**Hand-over after the customer visit**

The customer makes wiring harnesses and control panels and crimps loose terminals with hand pliers. Wrists are suffering. They want a benchtop electric terminal crimping machine, worked by a pedal so that both hands stay on the wire. With the other enquiries I expect 1,500 machines a year.

- **Terminals:** insulated, bare, open-barrel and tube types from 0.25 to 10 mm², and ferrules up to 35 mm². The heaviest need about 11 kN at the middle of the dies.
- **Dies:** the hand-crimper pattern. The dies are 35 mm long and sit in a 4 mm slot, one M4 screw sits 5 mm from the seat, and the seats are 12 mm apart when shut. The operator changes dies with a screwdriver. Seven die sets cover the range, and all must travel with the machine.
- **Pace:** 600 crimps an hour for one shift, with no stroke over 2 s.
- **Space:** it is put away on a trolley shelf, with plugs out and jaws covered. It may take 340 mm width, 330 mm depth and 170 mm height.
- **Carrying:** one person, one hand, 14 kg at most.
- **Supply:** 230 V, 50 Hz. There is no compressed air at the benches. The mains lead has a C13 connector, and the customer's pedals have a two-pin M16 plug.
- **Place:** indoors, dry, up to 35 °C.
- **Safety:** the jaws must be covered in use, and the machine must not run when they are uncovered.
- **Mistakes:** sooner or later someone will put in the wrong lug or a solid piece. That must not damage the machine, and the operator must be able to free it without tools.
- **Price:** they would pay about 2,400 euros, which leaves us roughly 900 euros to make it, dies included.

---

**What 11 kN in two seconds asks for**

I design for 12.7 kN at the middle of the dies, which leaves some margin. The dies sit 31 mm in front of the jaw pivot, so the upper jaw needs 12.7 × 31 = 394 N m. A 15 degree swing opens the middle nest by about 8 mm.

One turn of a shaft at 33 rpm takes 1.8 s. At 600 crimps an hour that leaves about 4 s for handling. The other load cases are solid work in the dies, an empty stroke, and a 12 kg machine hanging from one hand.

**A crank that always ends in the same place**

A screw drive could give the force, but it must reverse on every stroke and needs its end position controlled. An eccentric sets the closed position by its geometry and opens the jaw in its second half turn.

An eccentric could push the jaw's tail directly. The tail force is 394 N m / 34.3 mm = 11.5 kN, and all of it would then pass through the drive frame and the head's mounting. I put a toggle between them. Its strut stands on the lower jaw, so most of the force stays in the head. The rod then carries an estimated 4.4 to 6.5 kN, depending on the nest.

The eccentric's throw is 4.5 mm. A catalogue 90 W induction motor gives 0.645 N m, and a 40:1 gearhead at 86% turns that into 22 N m. Pull-out is about 34 N m. A full crimp is estimated to need 19 to 23 N m for 0.3 s.

**Where 195 mm of motor can lie**

Motor and gearhead are 195 mm long. Upright, they exceed the 170 mm height. Pointing backwards behind a head that reaches 130 mm forward, they use 325 mm of the 330 mm depth before there is any crank or frame. So the motor lies across the machine. With its spacers and the drive frame it takes 257 mm of width. The 90 mm gearhead fits under a case top at 110 mm, and a 39 mm handle brings the height to 149 mm.

**Closing the force inside the head**

Two 4 mm side plates carry the pivot pin and the main stud. The lower jaw is a sandwich of two cheeks and a filler, 12 mm thick. The upper jaw is 11.8 mm thick, so it swings freely when the nuts are tight. All these plates are 42CrMo4, hardened and ground.

The 10 mm toggle pins are pressed into the middle member and run in the two outer ones. In the jaw's tail that gives 11,500 / (10 × 7.8) = 147 N/mm². The 12 mm pivot carries about 23.6 kN over 11.8 mm, or 167 N/mm². Both need hardened pins and oil.

The upper jaw's throat is its most stressed place, at an estimated 700 N/mm², or 800 with full force in the 25 mm² nest. Its fatigue life at 600 strokes an hour must be worked out, and the jaw made thicker above the throat if it falls short.

The lower jaw rides on an eccentric collar on the main stud. Turning the stud by 55 degrees closes the dies by about 0.9 mm at their middle. An estimated 0.6 mm of that goes to the head's spring; whether the rest covers pin play and wear is to be worked out.

**When the jaws meet something solid**

Near its dead centre an eccentric multiplies force almost without limit, so a rigid rod is no answer. A shear pin would need tools and a spare. I put eight disc springs in the rod, compressed from 27.6 to 23.4 mm. They hold an estimated 7.1 kN, above the 6.5 kN of a full crimp, so the rod should be rigid in normal work; the effect of the springs' tolerance and settling is still to be calculated. On solid work they give by up to 3.2 mm. A timer drops the motor after 2.2 s, and the operator selects reverse and taps the pedal.

**A frame of plates**

The drive frame is two 12 mm S235 plates, dowelled to a milled nose block. A casting would need a pattern and the same machining, so plate suits 1,500 a year and the cost aim. The eccentric runs in two 6006 bearings, one held and one floating. The head hangs on the nose block by two fitted studs.

**Fourteen dies and somewhere to keep them**

Seven sets make 21,000 dies a year, enough to pay for investment-cast blanks. They are hardened and ground, and their nests are wire-cut or spark-sunk. Two ribs under each die lie in notches in the seat, and one screw holds the die. One set is in the jaws. The other six hang on two shelves behind a moulded door at the front left.

**Case, guard and electrics**

The chassis is 2 mm sheet, the cover 1.2 mm. Both are laser-cut, bent and powder-coated, which needs no tooling. A dry room allows vents in the side and floor for the motor's fan.

The guard is clear polycarbonate with a slot for the terminal. Its pin turns a cam that holds a switch closed. The switch feeds two relays with their contacts in series, either of which stops the motor. A second cam on the eccentric ends each stroke. The motor runs only while the pedal is held, so the operator keeps it down for the whole 1.8 s.

The handle is screwed through the cover to a bracket on the motor plate, so the thin cover carries no weight.

**Bought parts**

Gear motor, capacitor, bearings, disc springs, switches, counter, breaker, C14 inlet, M16 pedal socket, feet and fasteners come from catalogues.

**Order of assembly**

1. Press the nuts, studs and standoffs into the chassis. Fit the overlay, die compartment, door and control board.
2. Build the spring pack onto the strap. Stack eccentric, strap and nose block between the frame plates, then add the cam, home switch and gear motor.
3. Slide the drive in from behind and screw it down from below.
4. Build the head with both dies, push it onto the nose block and fit two studs and the rod screw.
5. Set the closure and the guard switch. Fit head covers and guard.
6. Finish the wiring begun in the earlier steps and test, lower the cover, and screw on the handle.

**Check against the brief**

- **Force:** 12.7 kN by calculation, to be tested. The 25 mm² nest is the worst, with 23 N m estimated against 22 rated and 34 at pull-out.
- **Stroke:** not shown. It is 1.8 s of the 2 s allowed at rated speed, without the motor's run-up, and must be timed. The 600 crimps an hour are to be tested.
- **Size:** met, about 300 × 290 × 149 mm of the 340 × 330 × 170 mm allowed, over pedal socket, guard and handle. The raised guard stands higher.
- **Mass:** met, 12 kg of the 14 kg allowed. The handle is about 40 mm right of the mass centre, so the machine hangs left side down. Its bracket must reach further left, over that centre.
- **Die pattern:** slot, screw place and shut distance are as given, but the upper die's heel overhangs its seat by 4 mm and interchange is limited. A customer's die fits the upper jaw only if its tongue stops about 3.5 mm short of the die's rear end. The 0.6 mm ribs keep our dies from seating in plain pliers. Must dies be exchangeable with the customer's pliers?
- **Terminal range:** partly missed. Ferrules are covered from 0.25 to 35 mm². The other nests begin at 0.5 mm² for insulated and open-barrel terminals, 1.5 for bare and 4 for tube types, and only bare and tube types reach 10. The bare set also skips 4 mm². The missing sizes need nests of their own, and more sets and shelf room if seven can't hold them.
- **Die change:** met, two screws.
- **Seven sets aboard:** met. One set is in the jaws, and any set fits any shelf slot. Slots 10.8 mm apart leave 2 × 10.8 − 10 = 11.6 mm between neighbours, so the insulated dies are 11 mm wide at their largest nest and have 0.6 mm to spare. At 12 mm they would have no clearance left, even with their neighbours pushed aside. The width sets the length of their largest crimp; its pull-out force is to be tested.
- **Mains and pedal connections:** mains met, with a C14 inlet for the C13 connector. The pedal socket is a GX16 with 1 mm thread pitch; do the customer's M16 plugs have that, or 0.75 mm? Heating at 35 °C is to be tested.
- **Guarding:** missed. The jaws are covered, and the switch should open from 5 degrees of lift, to be tested. The slot is about 12 to 14 mm high and close to the dies, so a fingertip can enter; this needs a risk assessment. Each die set needs an insert that closes the slot to fingertips, and the motor must not run without it; its openings are to be worked out. By ISO 13857 an opening less than 4 mm from the dies may be 4 mm wide at most; thicker terminals need more, a 35 mm² ferrule about 9 mm, which still admits a fingertip. So the jaws also close only while the pedal is held and stop when it is let go. How far they coast is to be tested, and the risk assessment must show whether that is enough. The relay contacts are not monitored. A welded relay must block the next start, and a second switch must be forced open by the lifted guard. How the board reads the relays back, and where that switch fits in the head, are to be worked out.
- **Solid work:** missed on mains 10% high, otherwise to be tested. The estimate is 16.5 kN at the dies. The throat then bears 700 × 16.5 / 12.7 = 909 N/mm², so its steel must be hardened to a higher yield point. On mains 10% high the springs can reach their stop at about 22 kN, so jaw, main stud and closure must be checked after such a stall. A switch must end forward running soon after the springs give, well before their stop. Its place at the moving rod is to be worked out; its setting is to be tested, also on full crimps, as the preload of 7.1 kN is only 9% above their 6.5 kN. Whether reverse frees a jam depends on the motor's starting torque, which must be compared with the torque needed.
- **Cost:** not costed. Quotes must show whether it stays within 900 euros, dies included. The plate frame, untooled case, catalogue gear motor and cast die blanks serve it.
- **Service:** changing the gear motor means taking off the head first.

The model below doesn't have the nests for the missing sizes, the slot inserts with their interlock, the relay monitoring, the second guard switch, the switch at the springs or the moved handle. I hold back its release until they are all made.

design.py (build123d, millimetres) builds the pieces and their assembly, and ends with product, the parts list, where each made piece names the folder of its shop programs. Its other words: bodies: what moves as one, the first standing still; joins: how the copies of a body hold; joints: a tree, each at 0 in the pose drawn; after: joints that move first; holds_by: the pair that keeps a setting, or hand, or load; stops: copies that meet at the end of a range; loops: pins that close a linkage; followers: pushed along until they touch; cables: drawn only; order: each copy with the way it comes from, and how far; show: about six seconds of the product at work; along: threaded on before the wire is fixed; yearly: how many are made in a year; spec: the ratings, loads, sizes and flows of such a product; drives: what moves each axis; tools: tool points with their payload; harnesses: wires and cables with their ends, holds and runs, cut to length. Part 1 of 4:

FILE: design.py
"""Benchtop electric terminal crimper: a gear motor, an eccentric and a toggle close plier jaws with 12.7 kN."""

import math

from build123d import *


# ---- Case. x = 0 is the head's middle plane, y = 0 the crease of the front wall.
CASE_W, CASE_D, CASE_H, FOOT_H = 290, 160, 100, 10
CASE_RIGHT = 30
CASE_LEFT, CASE_MID, CASE_TOP = CASE_RIGHT - CASE_W, CASE_RIGHT - CASE_W / 2, FOOT_H + CASE_H
CHASSIS_T, COVER_T, BEND_R, COVER_GAP = 2, 1.2, 1.2, 0.3
FLOOR = FOOT_H + CHASSIS_T
CHASSIS_W = CASE_W - 2 * (COVER_T + COVER_GAP)
CHASSIS_LEFT, CHASSIS_RIGHT, CHASSIS_BACK = CASE_MID - CHASSIS_W / 2, CASE_MID + CHASSIS_W / 2, CASE_D - COVER_T - COVER_GAP
CREASE_Z, PANEL_LEAN, APRON_LEAN = 33, 9, 5
WINDOW_W, WINDOW_Z = 33, (22.5, 106)
FLANGE_Y, FLANGE_H = (22, 150), 12
GUSSET_Y, GUSSET_Z = (24, 34), (40, 100)
COVER_SCREWS = [(17, 91.5), (33.5, 15), (128, 15)]  # y, z on each side
FEET = [(x, y) for x in (0, -230) for y in (36, 135)]
BACK_SCREWS, BACK_TAB_W = [(x, 17) for x in (0, -244)], 18  # x, z
SOCKET_Y, INLET_Z, PEDAL_Z = 65, 33, 76
SOCKET_WALL_W, SOCKET_WALL_TOP, SOCKET_LAP, SOCKET_HEEL = 44, 92, 3, (13, 23)
VENT_HOLE, VENT_PITCH, VENT_RINGS = 4, 5.5, 4  # the motor's air comes in here
EXHAUST_X, EXHAUST_SLOT, EXHAUST_PITCH, EXHAUST_SLOTS = -140, (56, 4), 12, 5  # and leaves through the floor
CORNER_LEG, CORNER_Z, CORNER_SEAM = 12, (25, 104), 0.2
FILM_T, MOULD_R = 0.25, 0.8
OVERLAY_X, OVERLAY_W, OVERLAY_Z = -111, 128, (14, 108)
LABEL_AT, LABEL_SIZE = (-128, 90), (45, 96)

# ---- Handle
HANDLE_AT = (-43.5, 87)
HANDLE_L, HANDLE_W, HANDLE_H, HANDLE_DRAFT = 124, 25, 39, 2
HANDLE_TOP_L, HANDLE_SHOULDER, HANDLE_SPAN, HANDLE_BAR = 96, 15, 92, 6
HANDLE_PITCH, HANDLE_FLOOR, HANDLE_POCKET, HANDLE_SCREW = 108, 3, (12, 18), 4
HANDLE_RECESS, HANDLE_EDGE_R, HANDLE_ARCH_R = (39, 13), 1.8, 2
BRACKET_T, BRACKET_RIM, BRACKET_EDGE, BRACKET_PITCH, BRACKET_SINK, BRACKET_THREAD = 4, 2, 9, 28, 9.2, 10

# ---- Panel parts: x, z on the leaning front wall
COUNTER_AT, COUNTER_CUT = (-142, 88.5), (45, 22.5)
BREAKER_AT, BREAKER_D = (-101.5, 88), 10
ROCKER_AT, ROCKER_CUT = (-72, 86), (22.2, 30.2)
BUTTON_AT, BUTTON_D = (-143, 53), 16
LAMP_AT, LAMP_D = (-72, 53), 8
INLET_CUT, PEDAL_D, HOLE_PLAY, SNAP = (27.5, 32), 16, 0.2, 0.55
PANEL_T = CHASSIS_T + FILM_T
ROCKER_PIVOT, ROCKER_SWING, BUTTON_TRAVEL, RESET_TRAVEL = 1.1, 16, 2.5, 2
BOARD_AT, BOARD_SIZE, BOARD_PITCH, BOARD_R, BOARD_T, STANDOFF_H = (-124, 35), (104, 54), (96, 46), 2, 1.6, 8
CAPACITOR_AT, CAPACITOR_EAR, CAPACITOR_EAR_T = (-46, 61), 29.5, 2.5
CAPACITOR_SIZE, CAPACITOR_LEADS = (47, 35, 23), {"1": (-12, 20.5, 11.5), "2": (12, 20.5, 11.5)}

# ---- Terminals: their places across the part, and how far their tips lie behind its mounting face
INLET_TABS, INLET_TIP = {"L": (7, 3), "N": (-7, 3), "E": (0, 7)}, 32
ROCKER_TABS, ROCKER_TIP = {"L in": (0, -5.5), "N in": (0, 5.5), "L out": (10, -5.5), "N out": (10, 5.5)}, 26
BREAKER_TABS, BREAKER_TIP = {"line": (0, 8), "load": (0, -8)}, PANEL_T + 39
COUNTER_TABS, COUNTER_TIP = {"count": (-5, 0), "common": (5, 0)}, 37
BUTTON_TABS, BUTTON_TIP = {"NC": (-4.5, 0), "NO": (0, 0), "C": (4.5, 0)}, 29
PEDAL_PINS, PEDAL_TIP = {"1": (-3.8, 0), "2": (3.8, 0)}, 12
LAMP_L, MOTOR_OUTLET_AT, MOTOR_OUTLET_TURN = 18, 66, 150

# ---- What holds the wires
EARTH_STUDS, RING_T, COVER_TAB_AT, COVER_TAB_H = [(-205, 57), (-245, 124)], 0.8, (-244, 140), 11
SADDLES, SADDLE_H, SADDLE_FLOOR = [(-186, 69), (-145, 69)], 7, 2.5
MOUNT_W, MOUNT_H, NOSE_BUSH_L, BUSH_PLAY = 12.5, 3.4, 40, 0.1

# ---- Die compartment
DOOR_X, DOOR_W, DOOR_T, DOOR_GAP = -217.5, 83, 2, 0.3
DOOR_Z, DOOR_BROW = (11.5, 109), 101
DOOR_HINGE, DOOR_SWING, DOOR_PIN_D, DOOR_LUG_R, DOOR_LUG_T = (6.5, 15), 89, 3, 4, 1.8
RIB_T, RIB_H, RIB_Z, CROSS_RIB_Z, RIB_PITCH, KNOB_RING = 1.2, 5, (22, 96), (36, 76), 52, 8
KNOB_Z, KNOB_D, KNOB_L, KNOB_THREAD = 87.5, 11.5, 7, 3.8
LINER_X, LINER_W, LINER_BACK, LINER_TOP, LINER_PLAY = -214.5, 69, 48, 108, 0.3
LINER_LIP_Y, LINER_LIP_H, SILL_Y = 12.5, 19, 12
DOOR_LUG_PITCH = LINER_W - 2 * (COVER_T + DOOR_GAP) - DOOR_LUG_T
DOOR_PIN_L, DOOR_CLIP, DOOR_CLIP_Z = LINER_W + 5, (2.3, 6, 0.6), (DOOR_LUG_PITCH - DOOR_LUG_T) / 2 - 1  # a clip inside each lug: groove, outside, thick
CLIP_PLAY = 0.05
LINER_FOOT, LINER_SCREWS = 14, [(LINER_X + side * 26.5, 28) for side in (-1, 1)]
MAGNET_AT, MAGNET_D, MAGNET_T = (-200, 93), 6, 3
SHELF_Z, SHELF_W, SHELF_D, SHELF_LIP, SHELF_PITCH, SHELF_SLOT_Y = (30, 66), 66, 41.5, 10, 10.8, -21.7

# ---- Head. Its points are (back, up) from the jaw pivot; its pieces' own z lies along the product's x.
PIVOT_Y, PIVOT_Z = -64, 66
PLATE_T, JAW_W, UPPER_JAW_T, LINK_T, FORK_W = 4, 12, 11.8, 3.8, 11.6
HEAD_HALF = JAW_W / 2 + PLATE_T
PLATE_FRONT, PLATE_BACK, PLATE_BOTTOM, PLATE_TOP = -11.5, 73, -39, 40
PIVOT_D, PIN_D, WRIST_D, PIVOT_L, PIN_LEAD = 12, 10, 8, 2 * HEAD_HALF - 0.2, 0.4
PRESS, RUN, SLIP = 0.02, 0.06, 0.03  # a pressed pin's oversize, the oversize of a bore that runs on it, a fitted shank's undersize
MAIN_STUD, REAR_STUD, MOUNT_STUDS = (0.5, -25), (56.5, -30.5), [(64, 30), (62.5, -15.5)]
STUD_BODY = {8: 10, 6: 8, 4: 5}  # thread: fitted body
STUD_OUT = {8: 9.2, 6: 7.5, 4: 5.5}  # thread: length outside each side plate
STUD_RELIEF = {8: (6.2, 2), 6: (4.6, 1.6), 4: (3, 1.2)}  # thread: diameter, width
STUD_BODY_L, STUD_LEAD = 2 * HEAD_HALF - 1, 0.3
COLLAR_D, COLLAR_L, COLLAR_THROW, DRIVER_SLOT = 11.5, 11.6, 0.7, 1.5  # the closure's setting
TAIL_SLOT = (0.3, 8.1)  # between its centres, and wide: the lower jaw's tail slides on the rear stud
COLLAR_AT, TAIL_SLOT_AT = (MAIN_STUD[0] + COLLAR_THROW, MAIN_STUD[1]), (REAR_STUD[0] + TAIL_SLOT[0] / 2, REAR_STUD[1])
JAW_NOSE, LOWER_SEAT, UPPER_SEAT, JAW_BACK = -48, -10, 2, 25.5
SEAT_NOTCHES, NOTCH_R, NOTCH_DEPTH = (-39.5, -26.5), 5, 0.8  # for the dies' ribs; shallow, to spare the jaws' tension faces
JAW_OPEN, JAW_SWING = 8, 15  # degrees: as drawn, and at home
# The toggle leans square to the jaw's tail. Each pin is pressed into the middle member and runs in the two outer ones, at 150 N/mm2 at full force.
TAIL_PIN, KNEE_PIN, ANCHOR_PIN, WRIST_PIN = (30, 17), (38, -1), (39, -26), (54.5, -2)  # jaws shut
EYE_R, LUG_R, TAIL_R, WRIST_R, BOSS_R, HEEL_R = 8, 8.5, 11, 6.5, 10.5, 7.5
THROAT_AT, THROAT_RISE, THROAT_R = (-17.5, UPPER_SEAT), 20, 5  # the upper jaw's throat is undercut behind the seat
HOLLOW_AT, HOLLOW_R = (6.5, -11.8), 50  # the lower jaw's top is ground hollow under the boss
STRUT_ROOM = [(28.5, ANCHOR_PIN[1] + LUG_R, 4), (19, LOWER_SEAT)]  # and falls away before the strut
PIVOT_OIL_D = 2.5  # down from the upper jaw's back, in reach with the guard up
SWITCH_NOTCH, PIN_MOUTH = (14, 38, 26.5), 3  # front, back and floor; the opening of the guard pin's bearing
STRUT_TONGUE, STRUT_THROAT, STRUT_ROOT_R = LUG_R + 2.5, EYE_R, 0.5
TRIM_T, TRIM_TOP, TRIM_RIM, TRIM_SEAM, TRIM_BRIDGE, TRIM_LIP_DROP, EMBOSS_H = 1, 42.6, 1.5, 0.4, 45, 35, 2.5
TRIM_EDGE = [(58, TRIM_TOP + 1), (-2.5, TRIM_TOP + 1), (-13.5, -7, 4.5), (13.5, -7, 3), (18.5, -12.5, 5), (59, -12.5, 3), (63, -8, 3), (69, -8, 1), (69, 22.5, 1), (58, 23, 6)]
TRIM_BROW, OIL_HOLE_AT, OIL_HOLE_D = (0.5, TRIM_TOP), (34, TRIM_TOP, -HEAD_HALF), 4
TRIM_SCREWS, TRIM_HOLE_AT, TRIM_HOLE_D, TRIM_WINDOW_D = [(57.5, 13), (13.5, -1.5)], (11.5, 15.5), 13, 12.5
GUARD_PIVOT, GUARD_PIN_D, GUARD_FLAT, GUARD_SWING = (8, 38), 4, 1.2, 169
FINGER_REACH, FINGER_DROP, FINGER_TIP_R, FINGER_W = 7.5, 6, 0.8, 3  # the guard cam's finger, with the guard shut
FINGER_HUB_R, FINGER_HUB_L, PUSH_FIT = 3.3, 11.6, 0.12  # the pin slides into cam and guard by hand; the switch's spring takes up the play
GUARD_T, GUARD_NOSE_HALF, GUARD_PLAY, GUARD_BOSS_HALF, GUARD_DRAFT, GUARD_ROOT_R = 1.6, 8.9, 0.15, 14, 0.6, 0.5
GUARD_SKIRT, GUARD_PIN_L = HEAD_HALF + TRIM_T + GUARD_PLAY, 2 * GUARD_BOSS_HALF + 3.5
GUARD_CLIP, GUARD_CLIP_Z = DOOR_CLIP, GUARD_BOSS_HALF + 0.1  # outside the left ear
CARRIER_T, CARRIER_BOTTOM, CARRIER_ENDS, CARRIER_SHIFT = 3, 28.8, (1.5, 38), 1.5  # the guard switch's carrier, and its setting each way
CARRIER_SCREWS, CRADLE_PLAY, CRADLE_LIP = [(33, 31.8), (33, 37)], 0.25, 36.5
GUARD_BEVEL = 2  # round its raised field
GUARD_WALL = [(-8.5, 36), (-15.5, -3), (-14.5, -42)]  # front of its back wall

# ---- Dies of the hand-crimper pattern: 35 long, a 4 mm tongue, one M4 screw. Origin: the middle of the seat.
DIE_AT, DIE_L, DIE_W, DIE_FRONT = -31, 35, 10, -15
TONGUE_T, TONGUE_H, DIE_SCREW_DROP, DIE_SCREW_HEAD = 3.9, 11.5, 5, 6
TONGUE_SLOT, TONGUE_RELIEF = (4.5, 4), (0.4, 1.8)  # high and wide: the screw's shank locates the die fore and aft, and its shoulders bear the load
CHEEK_HOLE, DIE_SCREW_THREAD, DIE_SCREW_CROSS = 4, 4.5, (3.4, 1, 1.2)  # reamed for the shank; thread's length; each slot's length, width and depth
NOTCH_PLAY, NEST_LEAD = 0.2, (0.6, 30)  # round a die's rib; depth and angle of the lead-in at a nest's mouth
DIE_SHUT, PUNCH_HOLLOW = UPPER_SEAT - LOWER_SEAT, 1 / 8  # between the seats; depth of a hollow punch, as a share of its width
DIE_H, NEST_H, NEST_FLARE, NEST_R, DIE_PLAY = 8.5, 5, 10, 0.4, 0.1
DIE_RELIEF = 0.3  # an upper die's heel overhangs the seat, so it stands back behind the last nest and the dies shut on the lands before it
TONGUE_L, TONGUE_SHIFT, TONGUE_PLAY = 32, 2.5, 0.25  # the tongue ends short of the upper jaw's round slot root, and a die that is the wrong way round won't take its screw
TONGUE_ROOM = DIE_AT + TONGUE_L / 2 - TONGUE_SHIFT + TONGUE_PLAY  # the centre of that root
DIE_SETS = {  # name: shape of the crimp, and each nest's place, width and height
    "Insulated": ("oval", [(-10, 5, 2.4), (-2.5, 5.5, 3), (9.5, 7.5, 4.2)]),  # 0.5-1.5, 1.5-2.5, 4-6 mm2
    "Bare": ("indent", [(-11, 3.4, 2), (-5, 4, 2.4), (2, 5.4, 3.2), (11, 7, 4)]),  # 1.5, 2.5, 6, 10 mm2
    "Open barrel": ("curl", [(-9, 2.4, 1.4), (0, 3.2, 1.9), (10, 4.6, 2.8)]),  # 0.5-1, 1-2.5, 4-6 mm2
    "Tube lug": ("hexagon", [(-8, 4.4, 3.8), (0, 5.2, 4.5), (9, 6.4, 5.5)]),  # 4, 6, 10 mm2
    # A ferrule nest is a little wider than its DIN 46228 sleeve; strands and sleeve fill 94% of it or more.
    "Small ferrule": ("trapezoid", [(-12, 1.2, 0.7), (-8.5, 1.5, 0.85), (-4.5, 1.7, 1), (-0.5, 1.9, 1.1), (3.5, 2.2, 1.3), (8, 2.7, 1.6), (13.5, 3.4, 2)]),  # 0.25, 0.5, 0.75, 1, 1.5, 2.5, 4 mm2
    "Medium ferrule": ("trapezoid", [(-8.5, 4.1, 2.4), (0, 5.1, 3), (10, 6.4, 3.6)]),  # 6, 10, 16 mm2
    "Large ferrule": ("trapezoid", [(-3, 7.9, 4.4), (9, 9, 5.2)]),  # 25, 35 mm2
}
DIE_STEP_AT, DIE_STEP_W = 3, 11  # the insulated set is wider at its largest nest
# The open-barrel set has two stages side by side, and is cut away on the left for the contact.
INSULATION_NESTS, INSULATION_DROP, CURL_RISE = [(3.2, 3), (4.4, 4), (5.8, 5.2)], 0.5, 1.5  # width and height; the step between the anvils
CONDUCTOR_STAGE, STAGE_GAP, CONTACT_FLOOR = (-2, 1.5), 0.5, 3
GUIDE_FLOOR, GUIDE_FLARE, GUIDE_PLAY = (-12, 14.5), 20, 0.08  # the hexagon set shuts between two horns, which keep its halves in line

# ---- Drive. Its points are (back, up) from the eccentric's axis.
CRANK_Y, CRANK_Z, THROW = 93, 59, 4.5
FRAME_T, FRAME_GAP = 12, 24
FRAME_HALF = FRAME_GAP / 2 + FRAME_T
FRAME_FRONT, FRAME_TOP, FRAME_BOTTOM = -77, 45, FLOOR - CRANK_Z
NOSE_SCREWS, NOSE_DOWELS, PILLAR_AT, PILLAR_D = [(-68, -35), (-68, 35)], [(-71, -25.5), (-71, 25.5)], (48, 0), 16
NOSE_BACK, NOSE_BOTTOM, NOSE_TOP, ROD_SLOT_AT, ROD_SLOT, WIRE_HOLE_AT = -60, -41, 45.5, 8, (24, 16, 5.5), 42.5
NOSE_STEPS, NOSE_STEP_R = [(-65, -19, 28), (-67.5, -19, 20), (-75, -10, 20)], 2  # floor, bottom and top of the room for the spring pack
COLLAR_ROOM_AT, COLLAR_ROOM, COLLAR_FLOOR = 6, (28, *ROD_SLOT[1:]), -79  # and for the push rod's collar
PACK_WINDOW, PACK_POCKET = [(-68, -17.5, 4.5), (-33.5, -17.5, 4.5), (-28.5, 25, 4.5), (-65.5, 25, 4.5)], 9  # its room in the frame plates
WIRE_HOLE_D, WIRE_PASS_AT, WIRE_PASS_D, DOWEL_D = 4 + BUSH_PLAY, (-48, 37), 8 + BUSH_PLAY, 6
NOSE_LUG, NOSE_LUG_R, NOSE_GAP = 6, (3, 1), 0.5  # metal round a mount stud; lower and upper corner; air behind the side plates
FRAME_FEET, FOOT_THREAD, COUNTERBORE, COUNTERBORE_D = (-55, 32), 12, 6.5, 11
JOURNAL_D, BEARING_D, BEARING_W, BEARING_IN, BEARING_PRESS = 30, 55, 13, 9, 0.012  # bearing 6006
BEARING_RINGS = (38, 38.6)  # over the inner ring, within the outer one
JOURNAL_END, JOURNAL_RELIEF, SHOULDER_D, SHEAVE_PLAY = BEARING_IN + BEARING_W, (29.2, 2), 33.5, 0.01
SEAT_DEPTH, SEAT_LIP_D, SEAT_LEAD = JOURNAL_END - FRAME_GAP / 2, 49, 0.6
FIXED_SEAT, FLOATING_SEAT = (BEARING_D - PRESS, SEAT_DEPTH), (BEARING_D + 0.01, SEAT_DEPTH + 0.3)  # bore (N7, H7) and depth
SHEAVE_D, NEEDLE_D, STRAP_W, STRAP_R, STRAP_SHOULDER, NECK_H, NECK_R = 45, 52, 16, 32, 32.5, 24, 3  # needle bearing HK4516
STRAP_BORE = NEEDLE_D - PRESS  # N7
# The rod's thrust passes through disc springs that are preloaded to 7.1 kN; a full crimp takes 6.5 at most. On solid work they give: the dies then press with 16.5 kN at most, up to the motor's pull-out torque.
DISC, DISCS, PACK_L, PACK_STROKE = (40, 20.4, 2.5, 3.45), 8, 23.4, 3.2  # outside, bore, thick and free height; in series; as fitted; to the stop
SPIGOT_D, SPIGOT_END, SPIGOT_ROOT_R, SPIGOT_THREAD = 12, 46.5, 0.5, 11  # the strap's; places along the rod count from the sheave
SLEEVE_D, SLEEVE_HEAD_D, SLEEVE_FACE, SLEEVE_LEAD, SLEEVE_ROOT_R = 20, 23, 68, 0.5, 0.2
SEAT_RING, STOP_WASHER, STOP_SCREW = (SLEEVE_D + 0.2, SLEEVE_HEAD_D, 5), (6.4, 14, 3), (6, 12)  # bore, outside and thick; thread and length
SLEEVE_END, PACK_FRONT = STRAP_SHOULDER + PACK_STROKE, STRAP_SHOULDER + SEAT_RING[2] + PACK_L
ROD_D, ROD_END, ROD_LEAD, ROD_COLLAR, FORK_R, FORK_THROAT = 15, 59, 0.8, (20, 5, 15.2), 6, 8
ROD_SCREW, ROD_SCREW_AT, ROD_GROOVE = (4, 6), 64.5, (11, 4.2)  # thread and length; place; root and width
ECCENTRIC_END, QUENCH_R = -30.5, 0.5
CAM_R, CAM_LIFT, CAM_NOSE_R, CAM_T, CAM_X = 20, 2.2, 12, 9, -29
CAM_RECESS, CAM_SCREW, CAM_SCREW_X = (36, 3), (3, 5), -27.5  # across, deep; thread, length
MOTOR_SQUARE, MOTOR_OFFSET, MOTOR_CIRCLE, GEARHEAD_L, MOTOR_L, MOTOR_FLANGE = 90, 18, 104, 60, 135, 8
MOTOR_AXIS, GEARHEAD_BOSS = (CRANK_Y + MOTOR_OFFSET, CRANK_Z), (34, 7)
MOTOR_BODY_D, MOTOR_FINS, MOTOR_FIN, COWL_L, GRILLE_RINGS = 82, 36, (6, 2), 50, (12, 19, 26, 33)
SPACER_D, SPACER_L = 12, 14
GEARHEAD_X = -FRAME_HALF - SPACER_L
SHAFT_D, SHAFT_L, KEY_W, KEY_L, KEY_AT, KEY_SINK, KEY_RISE = 18, 42, 6, 25, 27, 3.5, 2.8  # keyed shaft 18 to DIN 6885
PAD_SIZE = (40, 60, CRANK_Z - MOTOR_SQUARE / 2 - FLOOR)
SWITCH_PLATE, SWITCH_PLATE_PITCH, SWITCH_PLATE_DROP = (60, 12, 4), 50, 2.5  # its screws straddle the spring pack's pocket

# 90 W at 1333 rpm is 0.645 N m, and the motor pulls out at 1 N m. Its helical 40:1 gearhead passes 86% and bears 40 N m.
CRIMP_FORCE, RATED_TORQUE, PEAK_TORQUE, CYCLE = 12700, 22, 34, 1.8  # N, N m, N m, s
MAINS_AMPS, CAPACITOR_AMPS = 0.85, 0.55

# ---- Microswitches: case, mounting holes, lever hinge, and the lever's slope as drawn
HOME_SWITCH = dict(case=(19.8, 10.2, 6.4), below=2.9, pitch=9.5, hole=2.35, hinge=(-8.6, 7.6), reach=16, wide=3.6, slope=11.5, roller=(4.8, 3.4), tabs=(-8, 0.8, 8), tab=(0.5, 6.4, 3.2))
GUARD_SWITCH = dict(case=(12.8, 6.5, 5.8), below=1.5, pitch=6.5, hole=2, hinge=(-5.4, 5.3), reach=10.8, wide=3.2, slope=3.5, roller=None, tabs=(-5.08, 0, 5.08), tab=(0.5, 3.5, 1.2))
LEVER_FREE, LEVER_TRAVEL = 12.5, 10.5  # each switches at a slope of 5 degrees and bottoms at 2; it is set so that its cam presses it half way between
GUARD_LEVER_AT, GUARD_SWITCH_TURN = 10, 102  # where the cam meets the lever; the switch leans forward, clear of the jaw's tail

# ---- Standard fasteners, by thread
CAP_HEAD = {3: (5.5, 3, 2.5), 4: (7, 4, 3), 5: (8.5, 5, 4), 6: (10, 6, 5)}  # across, high, key
SUNK_HEAD = {4: (8.96, 2.5)}  # across, key
PAN_HEAD = {1.6: (3.2, 1.3), 2: (4, 1.6), 3: (5.6, 2.4), 4: (8, 3.1)}
NUT = {4: (7, 3.2), 6: (10, 5.2), 8: (13, 6.8)}  # across flats, high
WASHER = {3: (3.2, 7, 0.5), 4: (4.3, 9, 0.8)}  # bore, outside, thick
LOCK_WASHER = {3: (3.1, 6.2, 0.8), 4: (4.1, 7.6, 0.9), 6: (6.1, 11.8, 1.6), 8: (8.1, 14.8, 2)}
CLINCH = {3: (4.2, 6.3, 1.5), 4: (5.4, 7.9, 2)}  # shank, body, high
CLEAR = {2: 2.4, 3: 3.4, 4: 4.5, 5: 5.5, 6: 6.6}
PITCH = {1.6: 0.35, 2: 0.4, 3: 0.5, 4: 0.7, 5: 0.8, 6: 1, 8: 1.25}
TRIM_HOLES = [*[(p, CLEAR[3]) for p in TRIM_SCREWS], (TRIM_HOLE_AT, TRIM_HOLE_D), (GUARD_PIVOT, GUARD_PIN_D + 3 * HOLE_PLAY)]

UP = (Align.CENTER, Align.CENTER, Align.MIN)
DOWN = (Align.CENTER, Align.CENTER, Align.MAX)


# ---------------------------------------------------------------- plane geometry
def tan(angle):
    return math.tan(math.radians(angle))


def plus(a, b):
    return (a[0] + b[0], a[1] + b[1])


def minus(a, b):
    return (a[0] - b[0], a[1] - b[1])


def turned(point, angle):
    c, s = math.cos(math.radians(angle)), math.sin(math.radians(angle))
    return (point[0] * c - point[1] * s, point[0] * s + point[1] * c)


def heading(a, b):
    return math.degrees(math.atan2(b[1] - a[1], b[0] - a[0]))


def elbow(a, reach_a, b, reach_b):
    """The joint of two links from a and b, on the right of the line from a to b."""
    span = math.dist(a, b)
    along = (reach_a**2 - reach_b**2 + span**2) / (2 * span)
    return plus(a, turned((along, -math.sqrt(reach_a**2 - along**2)), heading(a, b)))


def front(z, out=0):
    """The point (y, z) of the front wall's outer face at height z, or that far before it."""
    return ((z - CREASE_Z) * tan(PANEL_LEAN if z > CREASE_Z else -APRON_LEAN) - out, z)


# ---- The linkage as drawn, worked back from the jaw's opening
CRANK = (CRANK_Y - PIVOT_Y, CRANK_Z - PIVOT_Z)
STRUT_L = math.dist(ANCHOR_PIN, KNEE_PIN)
ROD_L = math.dist(WRIST_PIN, CRANK) - THROW  # the dies shut at the eccentric's dead centre
TAIL = turned(TAIL_PIN, -JAW_OPEN)
KNEE = elbow(ANCHOR_PIN, STRUT_L, TAIL, math.dist(TAIL_PIN, KNEE_PIN))
LINK_TURN = heading(TAIL, KNEE) - heading(TAIL_PIN, KNEE_PIN)
WRIST = plus(KNEE, turned(minus(WRIST_PIN, KNEE_PIN), LINK_TURN))
SHEAVE = elbow(CRANK, THROW, WRIST, ROD_L)
CRANK_TURN, ROD_TURN, STRUT_TURN = heading(CRANK, SHEAVE), heading(WRIST, SHEAVE), heading(ANCHOR_PIN, KNEE)
FORK_L, NOSE_FACE = ROD_L - SLEEVE_FACE - ROD_COLLAR[1], PLATE_BACK + NOSE_GAP - CRANK[0]
NOSE_STUDS = [minus(p, CRANK) for p in MOUNT_STUDS]
NOSE_LUGS = [(y - NOSE_LUG, z - NOSE_LUG, top) for (y, z), top in zip(NOSE_STUDS, (NOSE_TOP, ROD_SLOT_AT - ROD_SLOT[0] / 2))]  # tip, underside, top
BRACKET_SCREWS = [(FRAME_T / 2 - FRAME_HALF - HANDLE_AT[0], k * BRACKET_PITCH) for k in (-1, 0, 1)]  # from the handle's middle
BRACKET_SEAT = [(HANDLE_AT[1] + y - CRANK_Y, CASE_TOP - COVER_T - BRACKET_T - CRANK_Z) for _, y in BRACKET_SCREWS]  # the same on the motor plate
MOTOR_BOLTS = [plus((MOTOR_OFFSET, 0), turned((MOTOR_CIRCLE / 2, 0), 45 + 90 * k)) for k in range(4)]

# ---- Each switch stands where its lever touches its cam
HOME_ROLLER = plus(HOME_SWITCH["hinge"], turned((HOME_SWITCH["reach"], HOME_SWITCH["roller"][1]), HOME_SWITCH["slope"]))
HOME_SWITCH_AT = minus((-CAM_R - HOME_SWITCH["roller"][0] / 2, 0), turned(HOME_ROLLER, -90))
SWITCH_PLATE_SCREWS = [plus(HOME_SWITCH_AT, (0, side * SWITCH_PLATE_PITCH / 2 - SWITCH_PLATE_DROP)) for side in (-1, 1)]
FINGER_TIP = turned((FINGER_REACH, 0), -FINGER_DROP)
GUARD_SWITCH_AT = minus(plus(GUARD_PIVOT, FINGER_TIP), turned(plus(GUARD_SWITCH["hinge"], turned((GUARD_LEVER_AT, FINGER_TIP_R + 0.15), GUARD_SWITCH["slope"])), GUARD_SWITCH_TURN))
GUARD_SWITCH_SCREWS = [plus(GUARD_SWITCH_AT, turned((side * GUARD_SWITCH["pitch"] / 2, 0), GUARD_SWITCH_TURN)) for side in (-1, 1)]


# ---------------------------------------------------------------- shared sketches and features
def outline(points):
    """A polygon of (x, y) or (x, y, corner radius)."""
    with BuildSketch() as shape:
        Polygon(*[p[:2] for p in points], align=None)
        for p in points:
            if len(p) > 2:
                fillet(shape.vertices().sort_by_distance((p[0], p[1], 0))[0], p[2])
    return shape.sketch


def symmetric(right):
    """An outline from the points of its right half, rising."""
    return outline(right + [(-p[0], *p[1:]) for p in right[::-1]])


def bent(points, t, r=BEND_R):
    """The section of a sheet, t thick, that lies on the left of a line of points and is bent at each with inside radius r."""
    ways = [heading(a, b) for a, b in zip(points, points[1:])]
    near, far = [points[0]], [plus(points[0], turned((0, t), ways[0]))]
    for p, before, after in zip(points[1:], ways, ways[1:]):
        bend = (after - before + 180) % 360 - 180
        near.append((*p, r + t if bend > 0 else r))
        far.append((*plus(p, turned((-t * tan(bend / 2), t), before)), r if bend > 0 else r + t))
    return outline([*near, points[-1], plus(points[-1], turned((0, t), ways[-1])), *far[::-1]])


def wrapped(circles):
    """The outline of a band drawn round circles (centre, radius), given anticlockwise."""
    with BuildSketch() as shape:
        corners = []
        for (a, ra), (b, rb) in zip(circles, circles[1:] + circles[:1]):
            out = heading(a, b) - math.degrees(math.acos((ra - rb) / math.dist(a, b)))
            corners += [plus(a, turned((ra, 0), out)), plus(b, turned((rb, 0), out))]
        Polygon(*corners, align=None)
        for centre, radius in circles:
            with Locations(centre):
                Circle(radius)
    return shape.sketch


def drafted(shape, height):
    with BuildPart() as part:
        extrude(shape, height)
        draft(part.faces().filter_by(Plane.XY, reverse=True), Plane.XY, 1)
    return part.part


def tapped_hole(d, depth):
    """A blind thread that goes down from z = 0, with its core hole drilled two pitches deeper."""
    with BuildPart() as hole:
        Cylinder(d / 2, depth, align=DOWN)
        Cylinder((d - PITCH[d]) / 2, depth + 2 * PITCH[d], align=DOWN)
    return hole.part


def flange(length, height, t):
    """A flange with its bend, rising along z with its outer face on x = 0, from a sheet that lies on z = 0 toward -x."""
    with BuildPart() as part:
        extrude(Plane.XZ * bent([(-2 * t - BEND_R, 0), (0, 0), (0, height)], t), length / 2, both=True)
    return part.part


def flange_room(length, t):
    """What a sheet gives up for that flange, with a relief at each end."""
    with BuildPart() as part:
        Box(2 * (1.5 * t + BEND_R), length + 2 * t, t, align=UP)
    return part.part


def on_panel(x, z):
    """The overlay's face at that place: x to the right, y up the slope, z out."""
    return Location((x, *front(z)), (90 - PANEL_LEAN, 0, 0)) * Pos(0, 0, FILM_T)


def on_back_wall(x, z):
    return Location((x, CASE_D, z), (-90, 0, 0))


def on_socket_wall(z):
    """The left flange's outer face at that height: x down, y to the front, z out."""
    return Location(Plane((CHASSIS_LEFT, SOCKET_Y, z), x_dir=(0, 0, -1), z_dir=(-1, 0, 0)))


# ---------------------------------------------------------------- case
def make_chassis():
    rim, behind = FOOT_H + FLANGE_H, -CHASSIS_T - COVER_GAP
    gusset = [(FLANGE_Y[0], rim), (GUSSET_Y[1], rim), (GUSSET_Y[0], GUSSET_Z[1], 3), front(GUSSET_Z[1], behind), front(GUSSET_Z[0], behind)]
    edge = SOCKET_Y + SOCKET_WALL_W / 2
    socket_wall = [(FLANGE_Y[0], rim), (edge + SOCKET_HEEL[0], rim), (edge, rim + SOCKET_HEEL[1]), (edge, SOCKET_WALL_TOP, 3), (FLANGE_Y[0], SOCKET_WALL_TOP)]
    with BuildPart() as chassis:
        section = bent([front(CASE_TOP - COVER_T), front(CREASE_Z), front(FOOT_H), (CHASSIS_BACK, FOOT_H)], CHASSIS_T)
        extrude(Plane.YZ.offset(CHASSIS_LEFT) * section, CHASSIS_W)
        fillet([e for e in chassis.faces().sort_by(Axis.Z)[-1].edges() if e.length < 2 * CHASSIS_T], BEND_R)
        for x, side in ((CHASSIS_LEFT, -1), (CHASSIS_RIGHT, 1)):  # side flanges, whose gussets back the front wall and take the cover's screws
            with Locations(Plane((x, sum(FLANGE_Y) / 2, FOOT_H), x_dir=(side, 0, 0), z_dir=(0, 0, 1))):
                add(flange_room(FLANGE_Y[1] - FLANGE_Y[0], CHASSIS_T), mode=Mode.SUBTRACT)
                add(flange(FLANGE_Y[1] - FLANGE_Y[0], FLANGE_H, CHASSIS_T))
            extrude(Plane.YZ.offset(x - side * CHASSIS_T / 2) * outline(gusset), CHASSIS_T / 2, both=True)
        with Locations(*[Location((x, CHASSIS_BACK, FOOT_H), (0, 0, 90)) for x, _ in BACK_SCREWS]):  # tabs for the cover's back wall
            add(flange_room(BACK_TAB_W, CHASSIS_T), mode=Mode.SUBTRACT)
            add(flange(BACK_TAB_W, FLANGE_H, CHASSIS_T))
        with Locations(*[on_back_wall(*p) for p in BACK_SCREWS]):
            Hole(3 / 2, 2 * CHASSIS_T)
        extrude(Plane.YZ.offset(CHASSIS_LEFT) * outline(socket_wall), CHASSIS_T)  # the left gusset runs back to carry the sockets
        with BuildSketch(on_socket_wall(INLET_Z)):
            Rectangle(*INLET_CUT)  # IEC 60320 C14 inlet with fuse
            with Locations((INLET_Z - PEDAL_Z, 0)):
                Circle((PEDAL_D + HOLE_PLAY) / 2)
        extrude(amount=-CHASSIS_T, mode=Mode.SUBTRACT)
        with BuildSketch(Plane.YZ.offset(CHASSIS_LEFT)):
            with Locations(*COVER_SCREWS):
                Circle(3 / 2)
        extrude(amount=CHASSIS_W, mode=Mode.SUBTRACT)
        for x, width, low, high in ((0, WINDOW_W, WINDOW_Z[0], WINDOW_Z[1]), (LINER_X, LINER_W + 2 * LINER_PLAY, 0, CASE_TOP)):  # head window, compartment opening
            top, bottom = front(high, 0.5), front(low, 0.5)
            opening = [bottom, (SILL_Y, low + (SILL_Y - bottom[0]) * tan(APRON_LEAN)), (SILL_Y, CREASE_Z), plus(top, turned((4, 0), -PANEL_LEAN)), top, front(CREASE_Z, 0.5)]
            extrude(Plane.YZ.offset(x) * outline(opening), width / 2, both=True, mode=Mode.SUBTRACT)
        for place, size in ((COUNTER_AT, COUNTER_CUT), (ROCKER_AT, plus(ROCKER_CUT, (0, HOLE_PLAY)))):
            with Locations(on_panel(*place)):
                Box(*size, 3 * PANEL_T, mode=Mode.SUBTRACT)
        for place, d in ((BREAKER_AT, BREAKER_D), (BUTTON_AT, BUTTON_D), (LAMP_AT, LAMP_D)):
            with Locations(on_panel(*place)):
                Cylinder((d + HOLE_PLAY) / 2, 3 * PANEL_T, mode=Mode.SUBTRACT)
        with BuildSketch(Plane.XY.offset(FOOT_H)):  # floor holes
            with Locations(*FEET):
                Circle(CLINCH[4][0] / 2)
            with Locations(BOARD_AT), GridLocations(*BOARD_PITCH, 2, 2):
                Circle(CLINCH[3][0] / 2)
            with Locations(*[(0, CRANK_Y + y) for y in FRAME_FEET]), GridLocations(FRAME_GAP + FRAME_T, 0, 2, 1):
                Circle(CLEAR[5] / 2)
            with Locations(*LINER_SCREWS):
                Circle(CLEAR[3] / 2)
            with Locations(*EARTH_STUDS, CAPACITOR_AT):
                Circle(4 / 2)
            with Locations(*SADDLES):
                Circle(3 / 2)
            with Locations((EXHAUST_X, MOTOR_AXIS[0])), GridLocations(EXHAUST_PITCH, 0, EXHAUST_SLOTS, 1):
                SlotOverall(*EXHAUST_SLOT, rotation=90)
        extrude(amount=CHASSIS_T, mode=Mode.SUBTRACT)
    return chassis.part


def make_cover():
    half, corner = CASE_W / 2, COVER_T + BEND_R
    brow = front(CASE_TOP - corner)
    with BuildPart() as cover:
        extrude(Plane.XZ * bent([(half, FOOT_H), (half, CASE_TOP), (-half, CASE_TOP), (-half, FOOT_H)], COVER_T), -CASE_D)
        side = [(*front(FOOT_H), 1.5), (CASE_D, FOOT_H, 1.5), (CASE_D, CASE_TOP), (brow[0], CASE_TOP), brow, front(CREASE_Z)]
        extrude(Plane.YZ * outline(side), half, both=True, mode=Mode.INTERSECT)
        with Locations(Plane((0, CASE_D, CASE_TOP), x_dir=(0, 1, 0), z_dir=(0, 0, -1))):  # back wall
            add(flange_room(CASE_W - 2 * (corner + COVER_T), COVER_T), mode=Mode.SUBTRACT)
            add(flange(CASE_W - 2 * (corner + COVER_T), CASE_H, COVER_T))
        with Locations((0, CASE_D - COVER_T / 2, FOOT_H)):
            Box(CASE_W - 2 * (COVER_T + CORNER_SEAM), COVER_T, CASE_H - corner - COVER_T, align=UP)
        with BuildSketch(Plane.YZ):
            with Locations(*COVER_SCREWS):
                Circle(CLEAR[3] / 2)
        extrude(amount=half, both=True, mode=Mode.SUBTRACT)
        with Locations(*[on_back_wall(x - CASE_MID, z) for x, z in BACK_SCREWS]):
            Hole(CLEAR[3] / 2, COVER_T)
        with Locations((HANDLE_AT[0] - CASE_MID, HANDLE_AT[1], CASE_TOP)), GridLocations(0, HANDLE_PITCH, 1, 2):
            Hole(CLEAR[HANDLE_SCREW] / 2, COVER_T)
        with BuildSketch(Plane.YZ.offset(-half)):  # notch for the sockets and round vent
            with Locations((SOCKET_Y, 0)):
                RectangleRounded(SOCKET_WALL_W - 2 * SOCKET_LAP, 2 * (SOCKET_WALL_TOP - SOCKET_LAP), 3)
            with Locations(MOTOR_AXIS):
                Circle(VENT_HOLE / 2)
                for ring_no in range(1, VENT_RINGS + 1):
                    with PolarLocations(ring_no * VENT_PITCH, 6 * ring_no):
                        Circle(VENT_HOLE / 2)
        extrude(amount=COVER_T, mode=Mode.SUBTRACT)
    return cover.part


def make_corner_angle():  # spot-welded into each rear corner, it ties the cover's back wall to its side
    with BuildPart() as angle:
        extrude(bent([(0, CORNER_LEG), (0, 0), (CORNER_LEG, 0)], COVER_T), CORNER_Z[1] - CORNER_Z[0])
    return angle.part


def make_overlay():
    with BuildPart() as overlay:
        section = bent([front(OVERLAY_Z[0]), front(CREASE_Z), front(OVERLAY_Z[1])], FILM_T, BEND_R + CHASSIS_T)
        extrude(Plane.YZ * section, OVERLAY_W / 2, both=True)
        for (x, z), (width, height) in ((COUNTER_AT, COUNTER_CUT), (ROCKER_AT, ROCKER_CUT)):
            with Locations(on_panel(x - OVERLAY_X, z)):
                Box(width + 2 * SNAP, height + 2 * SNAP, PANEL_T, mode=Mode.SUBTRACT)
        for (x, z), d in ((BREAKER_AT, BREAKER_D), (BUTTON_AT, BUTTON_D), (LAMP_AT, LAMP_D)):
            with Locations(on_panel(x - OVERLAY_X, z)):
                Cylinder((d + HOLE_PLAY) / 2, PANEL_T, mode=Mode.SUBTRACT)
    return overlay.part


def make_label():
    with BuildPart() as label:
        with BuildSketch():
            RectangleRounded(*LABEL_SIZE, 3)
        extrude(amount=FILM_T)
    return label.part


def handle_arch(wider=0, higher=0):
    """The opening for the hand."""
    half, high = HANDLE_SPAN / 2 + wider, HANDLE_H - HANDLE_BAR + higher
    return symmetric([(half, 0), (half - high * tan(HANDLE_DRAFT), high, HANDLE_ARCH_R + higher)])


def make_handle():
    end, under = HANDLE_L / 2, HANDLE_H - HANDLE_BAR
    with BuildPart() as handle:
        extrude(Plane.YZ * symmetric([(end, 0), (end - HANDLE_SHOULDER * tan(HANDLE_DRAFT), HANDLE_SHOULDER, 4), (HANDLE_TOP_L / 2, HANDLE_H, 4)]), HANDLE_W, both=True)
        with BuildSketch(Plane.XZ):
            Trapezoid(HANDLE_W, HANDLE_H + 1, 90 - HANDLE_DRAFT, align=(Align.CENTER, Align.MIN))
        extrude(amount=HANDLE_L, both=True, mode=Mode.INTERSECT)
        extrude(Plane.YZ * handle_arch(), HANDLE_W, both=True, mode=Mode.SUBTRACT)
        flanks = handle.faces().sort_by(Axis.X)
        fillet([e for e in flanks[0].edges() + flanks[-1].edges() if e.center().Z > 0.1], HANDLE_EDGE_R)
        with BuildSketch(Plane.XY.offset(HANDLE_FLOOR)):  # screw pockets
            with GridLocations(0, HANDLE_PITCH, 1, 2):
                RectangleRounded(HANDLE_POCKET[1], HANDLE_POCKET[0], 1)
        extrude(amount=HANDLE_H, taper=-0.6, mode=Mode.SUBTRACT)
        fillet(handle.faces().filter_by(Plane.XY).filter_by_position(Axis.Z, 1, 2 * HANDLE_FLOOR).edges(), MOULD_R)
        with GridLocations(0, HANDLE_PITCH, 1, 2):
            Cylinder(CLEAR[HANDLE_SCREW] / 2, HANDLE_FLOOR, align=UP, mode=Mode.SUBTRACT)
        with BuildSketch(Plane.XY.offset(HANDLE_H)):
            RectangleRounded(HANDLE_RECESS[1], HANDLE_RECESS[0], 1)
        extrude(amount=-0.5, mode=Mode.SUBTRACT)
        with BuildSketch(Plane.XY.offset(under - 3)):  # the bar is cored from below
            with GridLocations(9.5, 0, 2, 1):
                RectangleRounded(7.5, HANDLE_SPAN - 3, 1)
        extrude(amount=6.5, taper=1, mode=Mode.SUBTRACT)
        fillet(handle.faces(Select.LAST).filter_by(Plane.XY).group_by(Axis.Z)[-1].edges(), MOULD_R)
    return handle.part

def make_handle_bracket():  # the handle is screwed to it through the cover, so the machine hangs by its drive frame
    under, seat = plus((HANDLE_W / 2, HANDLE_L / 2), (BRACKET_RIM, BRACKET_RIM)), plus(BRACKET_SCREWS[-1], (BRACKET_EDGE, BRACKET_EDGE))
    back = [(*seat, 5), (*under, 5), (-under[0], under[1], 5)]
    with BuildPart() as bracket:
        extrude(outline([*back, *[(x, -y, r) for x, y, r in back[::-1]]]), -BRACKET_T)
        with GridLocations(0, HANDLE_PITCH, 1, 2):
            Hole(HANDLE_SCREW / 2)
        with Locations(*BRACKET_SCREWS):
            CounterSinkHole(CLEAR[4] / 2, BRACKET_SINK / 2, counter_sink_angle=90)
    return bracket.part


# ---------------------------------------------------------------- die compartment
def make_liner():
    t, corner = COVER_T, COVER_T + BEND_R
    between, back = LINER_W - 2 * (corner + t / 2), LINER_BACK - corner - t / 2
    foot = (SILL_Y + 2, back - 2 * corner)
    with BuildPart() as liner:
        section = bent([(LINER_BACK, FLOOR), (LINER_BACK, LINER_TOP), (LINER_LIP_Y, LINER_TOP), (LINER_LIP_Y, LINER_TOP - LINER_LIP_H)], t)
        extrude(Plane.YZ * section, between / 2, both=True)
        plan = bent([(LINER_W / 2, LINER_BACK - 2 * corner), (LINER_W / 2, LINER_BACK), (-LINER_W / 2, LINER_BACK), (-LINER_W / 2, LINER_BACK - 2 * corner)], t)
        extrude(Plane.XY.offset(FLOOR + corner + t / 2) * plan, LINER_TOP - FLOOR - 2 * corner - t)
        wall = [front(FOOT_H + 0.5), (SILL_Y - 1, FOOT_H + 0.5), (SILL_Y - 1, FLOOR), (back, FLOOR), (back, LINER_TOP), front(LINER_TOP), front(CREASE_Z)]
        for side in (-1, 1):  # each wall carries the door's pin and stands on a foot of its own
            extrude(Plane.YZ.offset(side * (LINER_W - t) / 2) * outline(wall), t / 2, both=True)
            with Locations(Plane((side * LINER_W / 2, sum(foot) / 2, FLOOR), x_dir=(0, 0, -1), z_dir=(-side, 0, 0))):
                add(flange_room(foot[1] - foot[0], t), mode=Mode.SUBTRACT)
                add(flange(foot[1] - foot[0], LINER_FOOT, t))
        with BuildSketch(Plane.YZ):
            with Locations(DOOR_HINGE):
                Circle((DOOR_PIN_D + HOLE_PLAY) / 2)
        extrude(amount=LINER_W, both=True, mode=Mode.SUBTRACT)
        with BuildSketch(Plane(origin=(-LINER_X, 0, FLOOR))):
            with Locations(*LINER_SCREWS):
                Circle(CLINCH[3][0] / 2)
        extrude(amount=t, mode=Mode.SUBTRACT)
    return liner.part


def make_shelf():  # the spare dies hang in it by the ribs under their shoulders
    with BuildPart() as shelf:
        extrude(Plane.YZ * bent([(0, -SHELF_LIP), (0, 0), (-SHELF_D, 0)], COVER_T), SHELF_W / 2, both=True)
        with BuildSketch():
            with Locations((0, SHELF_SLOT_Y)), GridLocations(SHELF_PITCH, 0, len(DIE_SETS) - 1, 1):
                Rectangle(TONGUE_T + 0.4, TONGUE_L + 0.6)
        extrude(amount=-COVER_T, mode=Mode.SUBTRACT)
    return shelf.part


def door_lug():  # its heel meets the floor's edge when the door is open
    heel = [plus(DOOR_HINGE, turned(minus((SILL_Y, z), DOOR_HINGE), -DOOR_SWING)) for z in (FOOT_H - 1, FLOOR)]
    with BuildPart() as lug:
        with BuildSketch(Plane.YZ):
            Polygon((-DOOR_T, DOOR_Z[0] + 0.5), (heel[0][0], DOOR_Z[0] + 0.6), *heel, plus(DOOR_HINGE, turned((DOOR_LUG_R, 0), -60)),
                    plus(DOOR_HINGE, turned((DOOR_LUG_R, 0), 30)), (-DOOR_T, DOOR_HINGE[1] + 5 * DOOR_LUG_R), align=None)
            with Locations(DOOR_HINGE):
                Circle(DOOR_LUG_R)
        extrude(amount=DOOR_LUG_T, both=True)
        with BuildSketch():
            with Locations((0, -DOOR_T)):
                Trapezoid(DOOR_LUG_T, SILL_Y + DOOR_T, 89.4, align=(Align.CENTER, Align.MIN))
        extrude(amount=DOOR_BROW, mode=Mode.INTERSECT)
    return lug.part


def door_body(inset, bottom):
    """The door's wedge, running on into the case; inset gives its hollow back."""
    brow, top = (-DOOR_GAP - DOOR_T, DOOR_BROW), front(DOOR_Z[1], DOOR_GAP)
    slope = heading(brow, top)
    face, far = brow[0] + inset, top[0] + 4
    roof = [(y, DOOR_BROW + (y - brow[0]) * tan(slope) - inset / math.cos(math.radians(slope))) for y in (far, face)]
    with BuildPart() as body:
        with BuildSketch(Plane.XZ.offset(-far)):
            with Locations((0, bottom)):
                Rectangle(DOOR_W - 2 * inset, 2 * CASE_TOP, align=(Align.CENTER, Align.MIN))
        extrude(amount=far - face, taper=1)
        extrude(Plane.YZ * outline([(face, 0), (far, 0), roof[0], (*roof[1], 4 - inset)]), DOOR_W, both=True, mode=Mode.INTERSECT)
        fillet([e for e in body.edges() if abs(e.center().X) > DOOR_W / 4 and e.center().Y < SILL_Y and e.center().Z > CREASE_Z], MOULD_R if inset else 1.8)
    return body.part


def door_ribs():
    """A ring round the knob's screw, a spine down from it, a rib toward each side, and two across."""
    back = Plane((0, -DOOR_GAP, 0), x_dir=(-1, 0, 0), z_dir=(0, 1, 0))
    with BuildPart() as ribs:
        with BuildSketch(back):
            with Locations((0, KNOB_Z)):
                Circle(KNOB_RING / 2 + RIB_T)
                SlotOverall(KNOB_Z - RIB_Z[0], RIB_T, rotation=90, align=(Align.MAX, Align.CENTER))
                Circle(KNOB_RING / 2, mode=Mode.SUBTRACT)
            with Locations((0, sum(RIB_Z) / 2)), GridLocations(RIB_PITCH, 0, 2, 1):
                SlotOverall(RIB_Z[1] - RIB_Z[0], RIB_T, rotation=90)
            with Locations(*[(0, z) for z in CROSS_RIB_Z]):
                Rectangle(RIB_PITCH, RIB_T)
            fillet([v for v in vertices() if any(abs(v.Y - z) < RIB_T for z in (*CROSS_RIB_Z, KNOB_Z - KNOB_RING / 2 - RIB_T))], MOULD_R)
        extrude(amount=RIB_H)
        draft(ribs.faces().filter_by(Plane.XZ, reverse=True), back, 0.6)
    return ribs.part


def make_door(drilled=True):
    boss, bore = LINER_LIP_Y + DOOR_GAP, MAGNET_D / 2 + 0.05
    with BuildPart() as door:
        add(door_body(0, DOOR_Z[0]))
        add(door_body(DOOR_T, 0), mode=Mode.SUBTRACT)
        behind = [(-DOOR_GAP, 0), (LINER_BACK, 0), (LINER_BACK, CASE_TOP + 5), front(CASE_TOP + 5, DOOR_GAP), front(CREASE_Z, DOOR_GAP)]
        extrude(Plane.YZ * outline(behind), DOOR_W, both=True, mode=Mode.SUBTRACT)  # the rim follows the leaning wall
        with Locations((LINER_X - DOOR_X, 0)), GridLocations(DOOR_LUG_PITCH, 0, 2, 1):
            add(door_lug())
        add(door_ribs())
        if drilled:
            with Locations(Location((0, *DOOR_HINGE), (0, 90, 0))):
                Cylinder((DOOR_PIN_D + HOLE_PLAY) / 2, DOOR_W, mode=Mode.SUBTRACT)
        with Locations(Location((MAGNET_AT[0] - DOOR_X, LINER_LIP_Y, MAGNET_AT[1]), (90, 0, 0))):  # cored boss for the magnet
            Cone(bore + 0.9, bore + 1.02, boss, align=UP)
            Cone(bore - 0.3, bore - 0.42, boss, align=UP, mode=Mode.SUBTRACT)
            Cylinder(bore, MAGNET_T, align=UP, mode=Mode.SUBTRACT)
        *floors, inside = door.faces().filter_by(Plane.XZ).filter_by_position(Axis.Y, -2 * DOOR_GAP, 0).sort_by(SortBy.AREA)
        roots = inside.inner_wires().edges().filter_by(Axis.X, reverse=True)
        fillet([*roots, *ShapeList(floors).edges()], DOOR_T / 4)
        with Locations(Location((0, 0, KNOB_Z), (90, 0, 0))):
            Cylinder(CLEAR[3] / 2, 4 * DOOR_T, mode=Mode.SUBTRACT)
    return door.part


def knob_section():
    return outline([(0, 0), (3.5, 0), (3, KNOB_L - 3.5, 1), (KNOB_D / 2, KNOB_L - 3, 0.8), (KNOB_D / 2, KNOB_L - 0.4, 1.4), (2, KNOB_L), (0, KNOB_L)])


def make_knob():
    with BuildPart() as knob:
        revolve(Plane.XZ * knob_section(), Axis.Z)
        add(tapped_hole(3, KNOB_THREAD), rotation=(180, 0, 0), mode=Mode.SUBTRACT)
    return knob.part


def make_door_pin():
    return clipped_pin(DOOR_PIN_D, DOOR_PIN_L, DOOR_CLIP, DOOR_CLIP_Z)


# ---------------------------------------------------------------- head
def side_plate(notch, *more_holes):
    """The guard pin runs in a ground bearing that is open to its top edge."""
    step = GUARD_PIVOT[0] - GUARD_PIN_D
    with BuildPart() as plate:
        with BuildSketch():
            add(outline([(PLATE_FRONT, PLATE_BOTTOM, 3), (PLATE_BACK, PLATE_BOTTOM), (PLATE_BACK, PLATE_TOP), *notch,
                         (step, PLATE_TOP, 2), (step - 2, PLATE_TOP - 1, 2), (-1.5, PLATE_TOP - 1, 2), (PLATE_FRONT, -2, 10)]))
            Circle(PIVOT_D / 2, mode=Mode.SUBTRACT)
            holes = [([MAIN_STUD], STUD_BODY[8]), ([REAR_STUD], STUD_BODY[6]), (MOUNT_STUDS, STUD_BODY[4]), (TRIM_SCREWS, 3), ([TRIM_HOLE_AT], TRIM_WINDOW_D)]
            for places, d in (*holes, *more_holes):
                with Locations(*places):
                    Circle(d / 2, mode=Mode.SUBTRACT)
            with Locations(GUARD_PIVOT):
                Circle((GUARD_PIN_D + RUN) / 2, mode=Mode.SUBTRACT)
                Rectangle(PIN_MOUTH, GUARD_PIN_D, align=(Align.CENTER, Align.MIN), mode=Mode.SUBTRACT)
        extrude(amount=PLATE_T / 2, both=True)
    return plate.part


def make_side_plate_left():  # the guard switch's carrier is screwed to it
    return side_plate([], (CARRIER_SCREWS, 2))


def make_side_plate_right():  # the guard switch is set and changed through its notch
    fore, back, low = SWITCH_NOTCH
    return side_plate([(back, PLATE_TOP, 1), (back, low, 2), (fore, low, 2), (fore, PLATE_TOP, 1)])


def lower_jaw_outline(top):
    """The lower jaw's chin, belly and tail with the stud holes; top runs on from the tail past the strut."""
    heel = plus(REAR_STUD, (HEEL_R, HEEL_R))
    with BuildSketch() as shape:
        add(outline([(JAW_NOSE, LOWER_SEAT - 6, 6), (-22, PLATE_BOTTOM, 8), (heel[0], PLATE_BOTTOM, 3), (*heel, 3), *top, *STRUT_ROOM, (JAW_NOSE, LOWER_SEAT, 1)]))
        with Locations(plus(HOLLOW_AT, (0, HOLLOW_R))):
            Circle(HOLLOW_R, mode=Mode.SUBTRACT)
        with Locations(COLLAR_AT):
            Circle(COLLAR_D / 2, mode=Mode.SUBTRACT)
        with Locations(TAIL_SLOT_AT):  # its length ends the closure's setting at 55 degrees
            SlotCenterToCenter(*TAIL_SLOT, mode=Mode.SUBTRACT)
    return shape.sketch
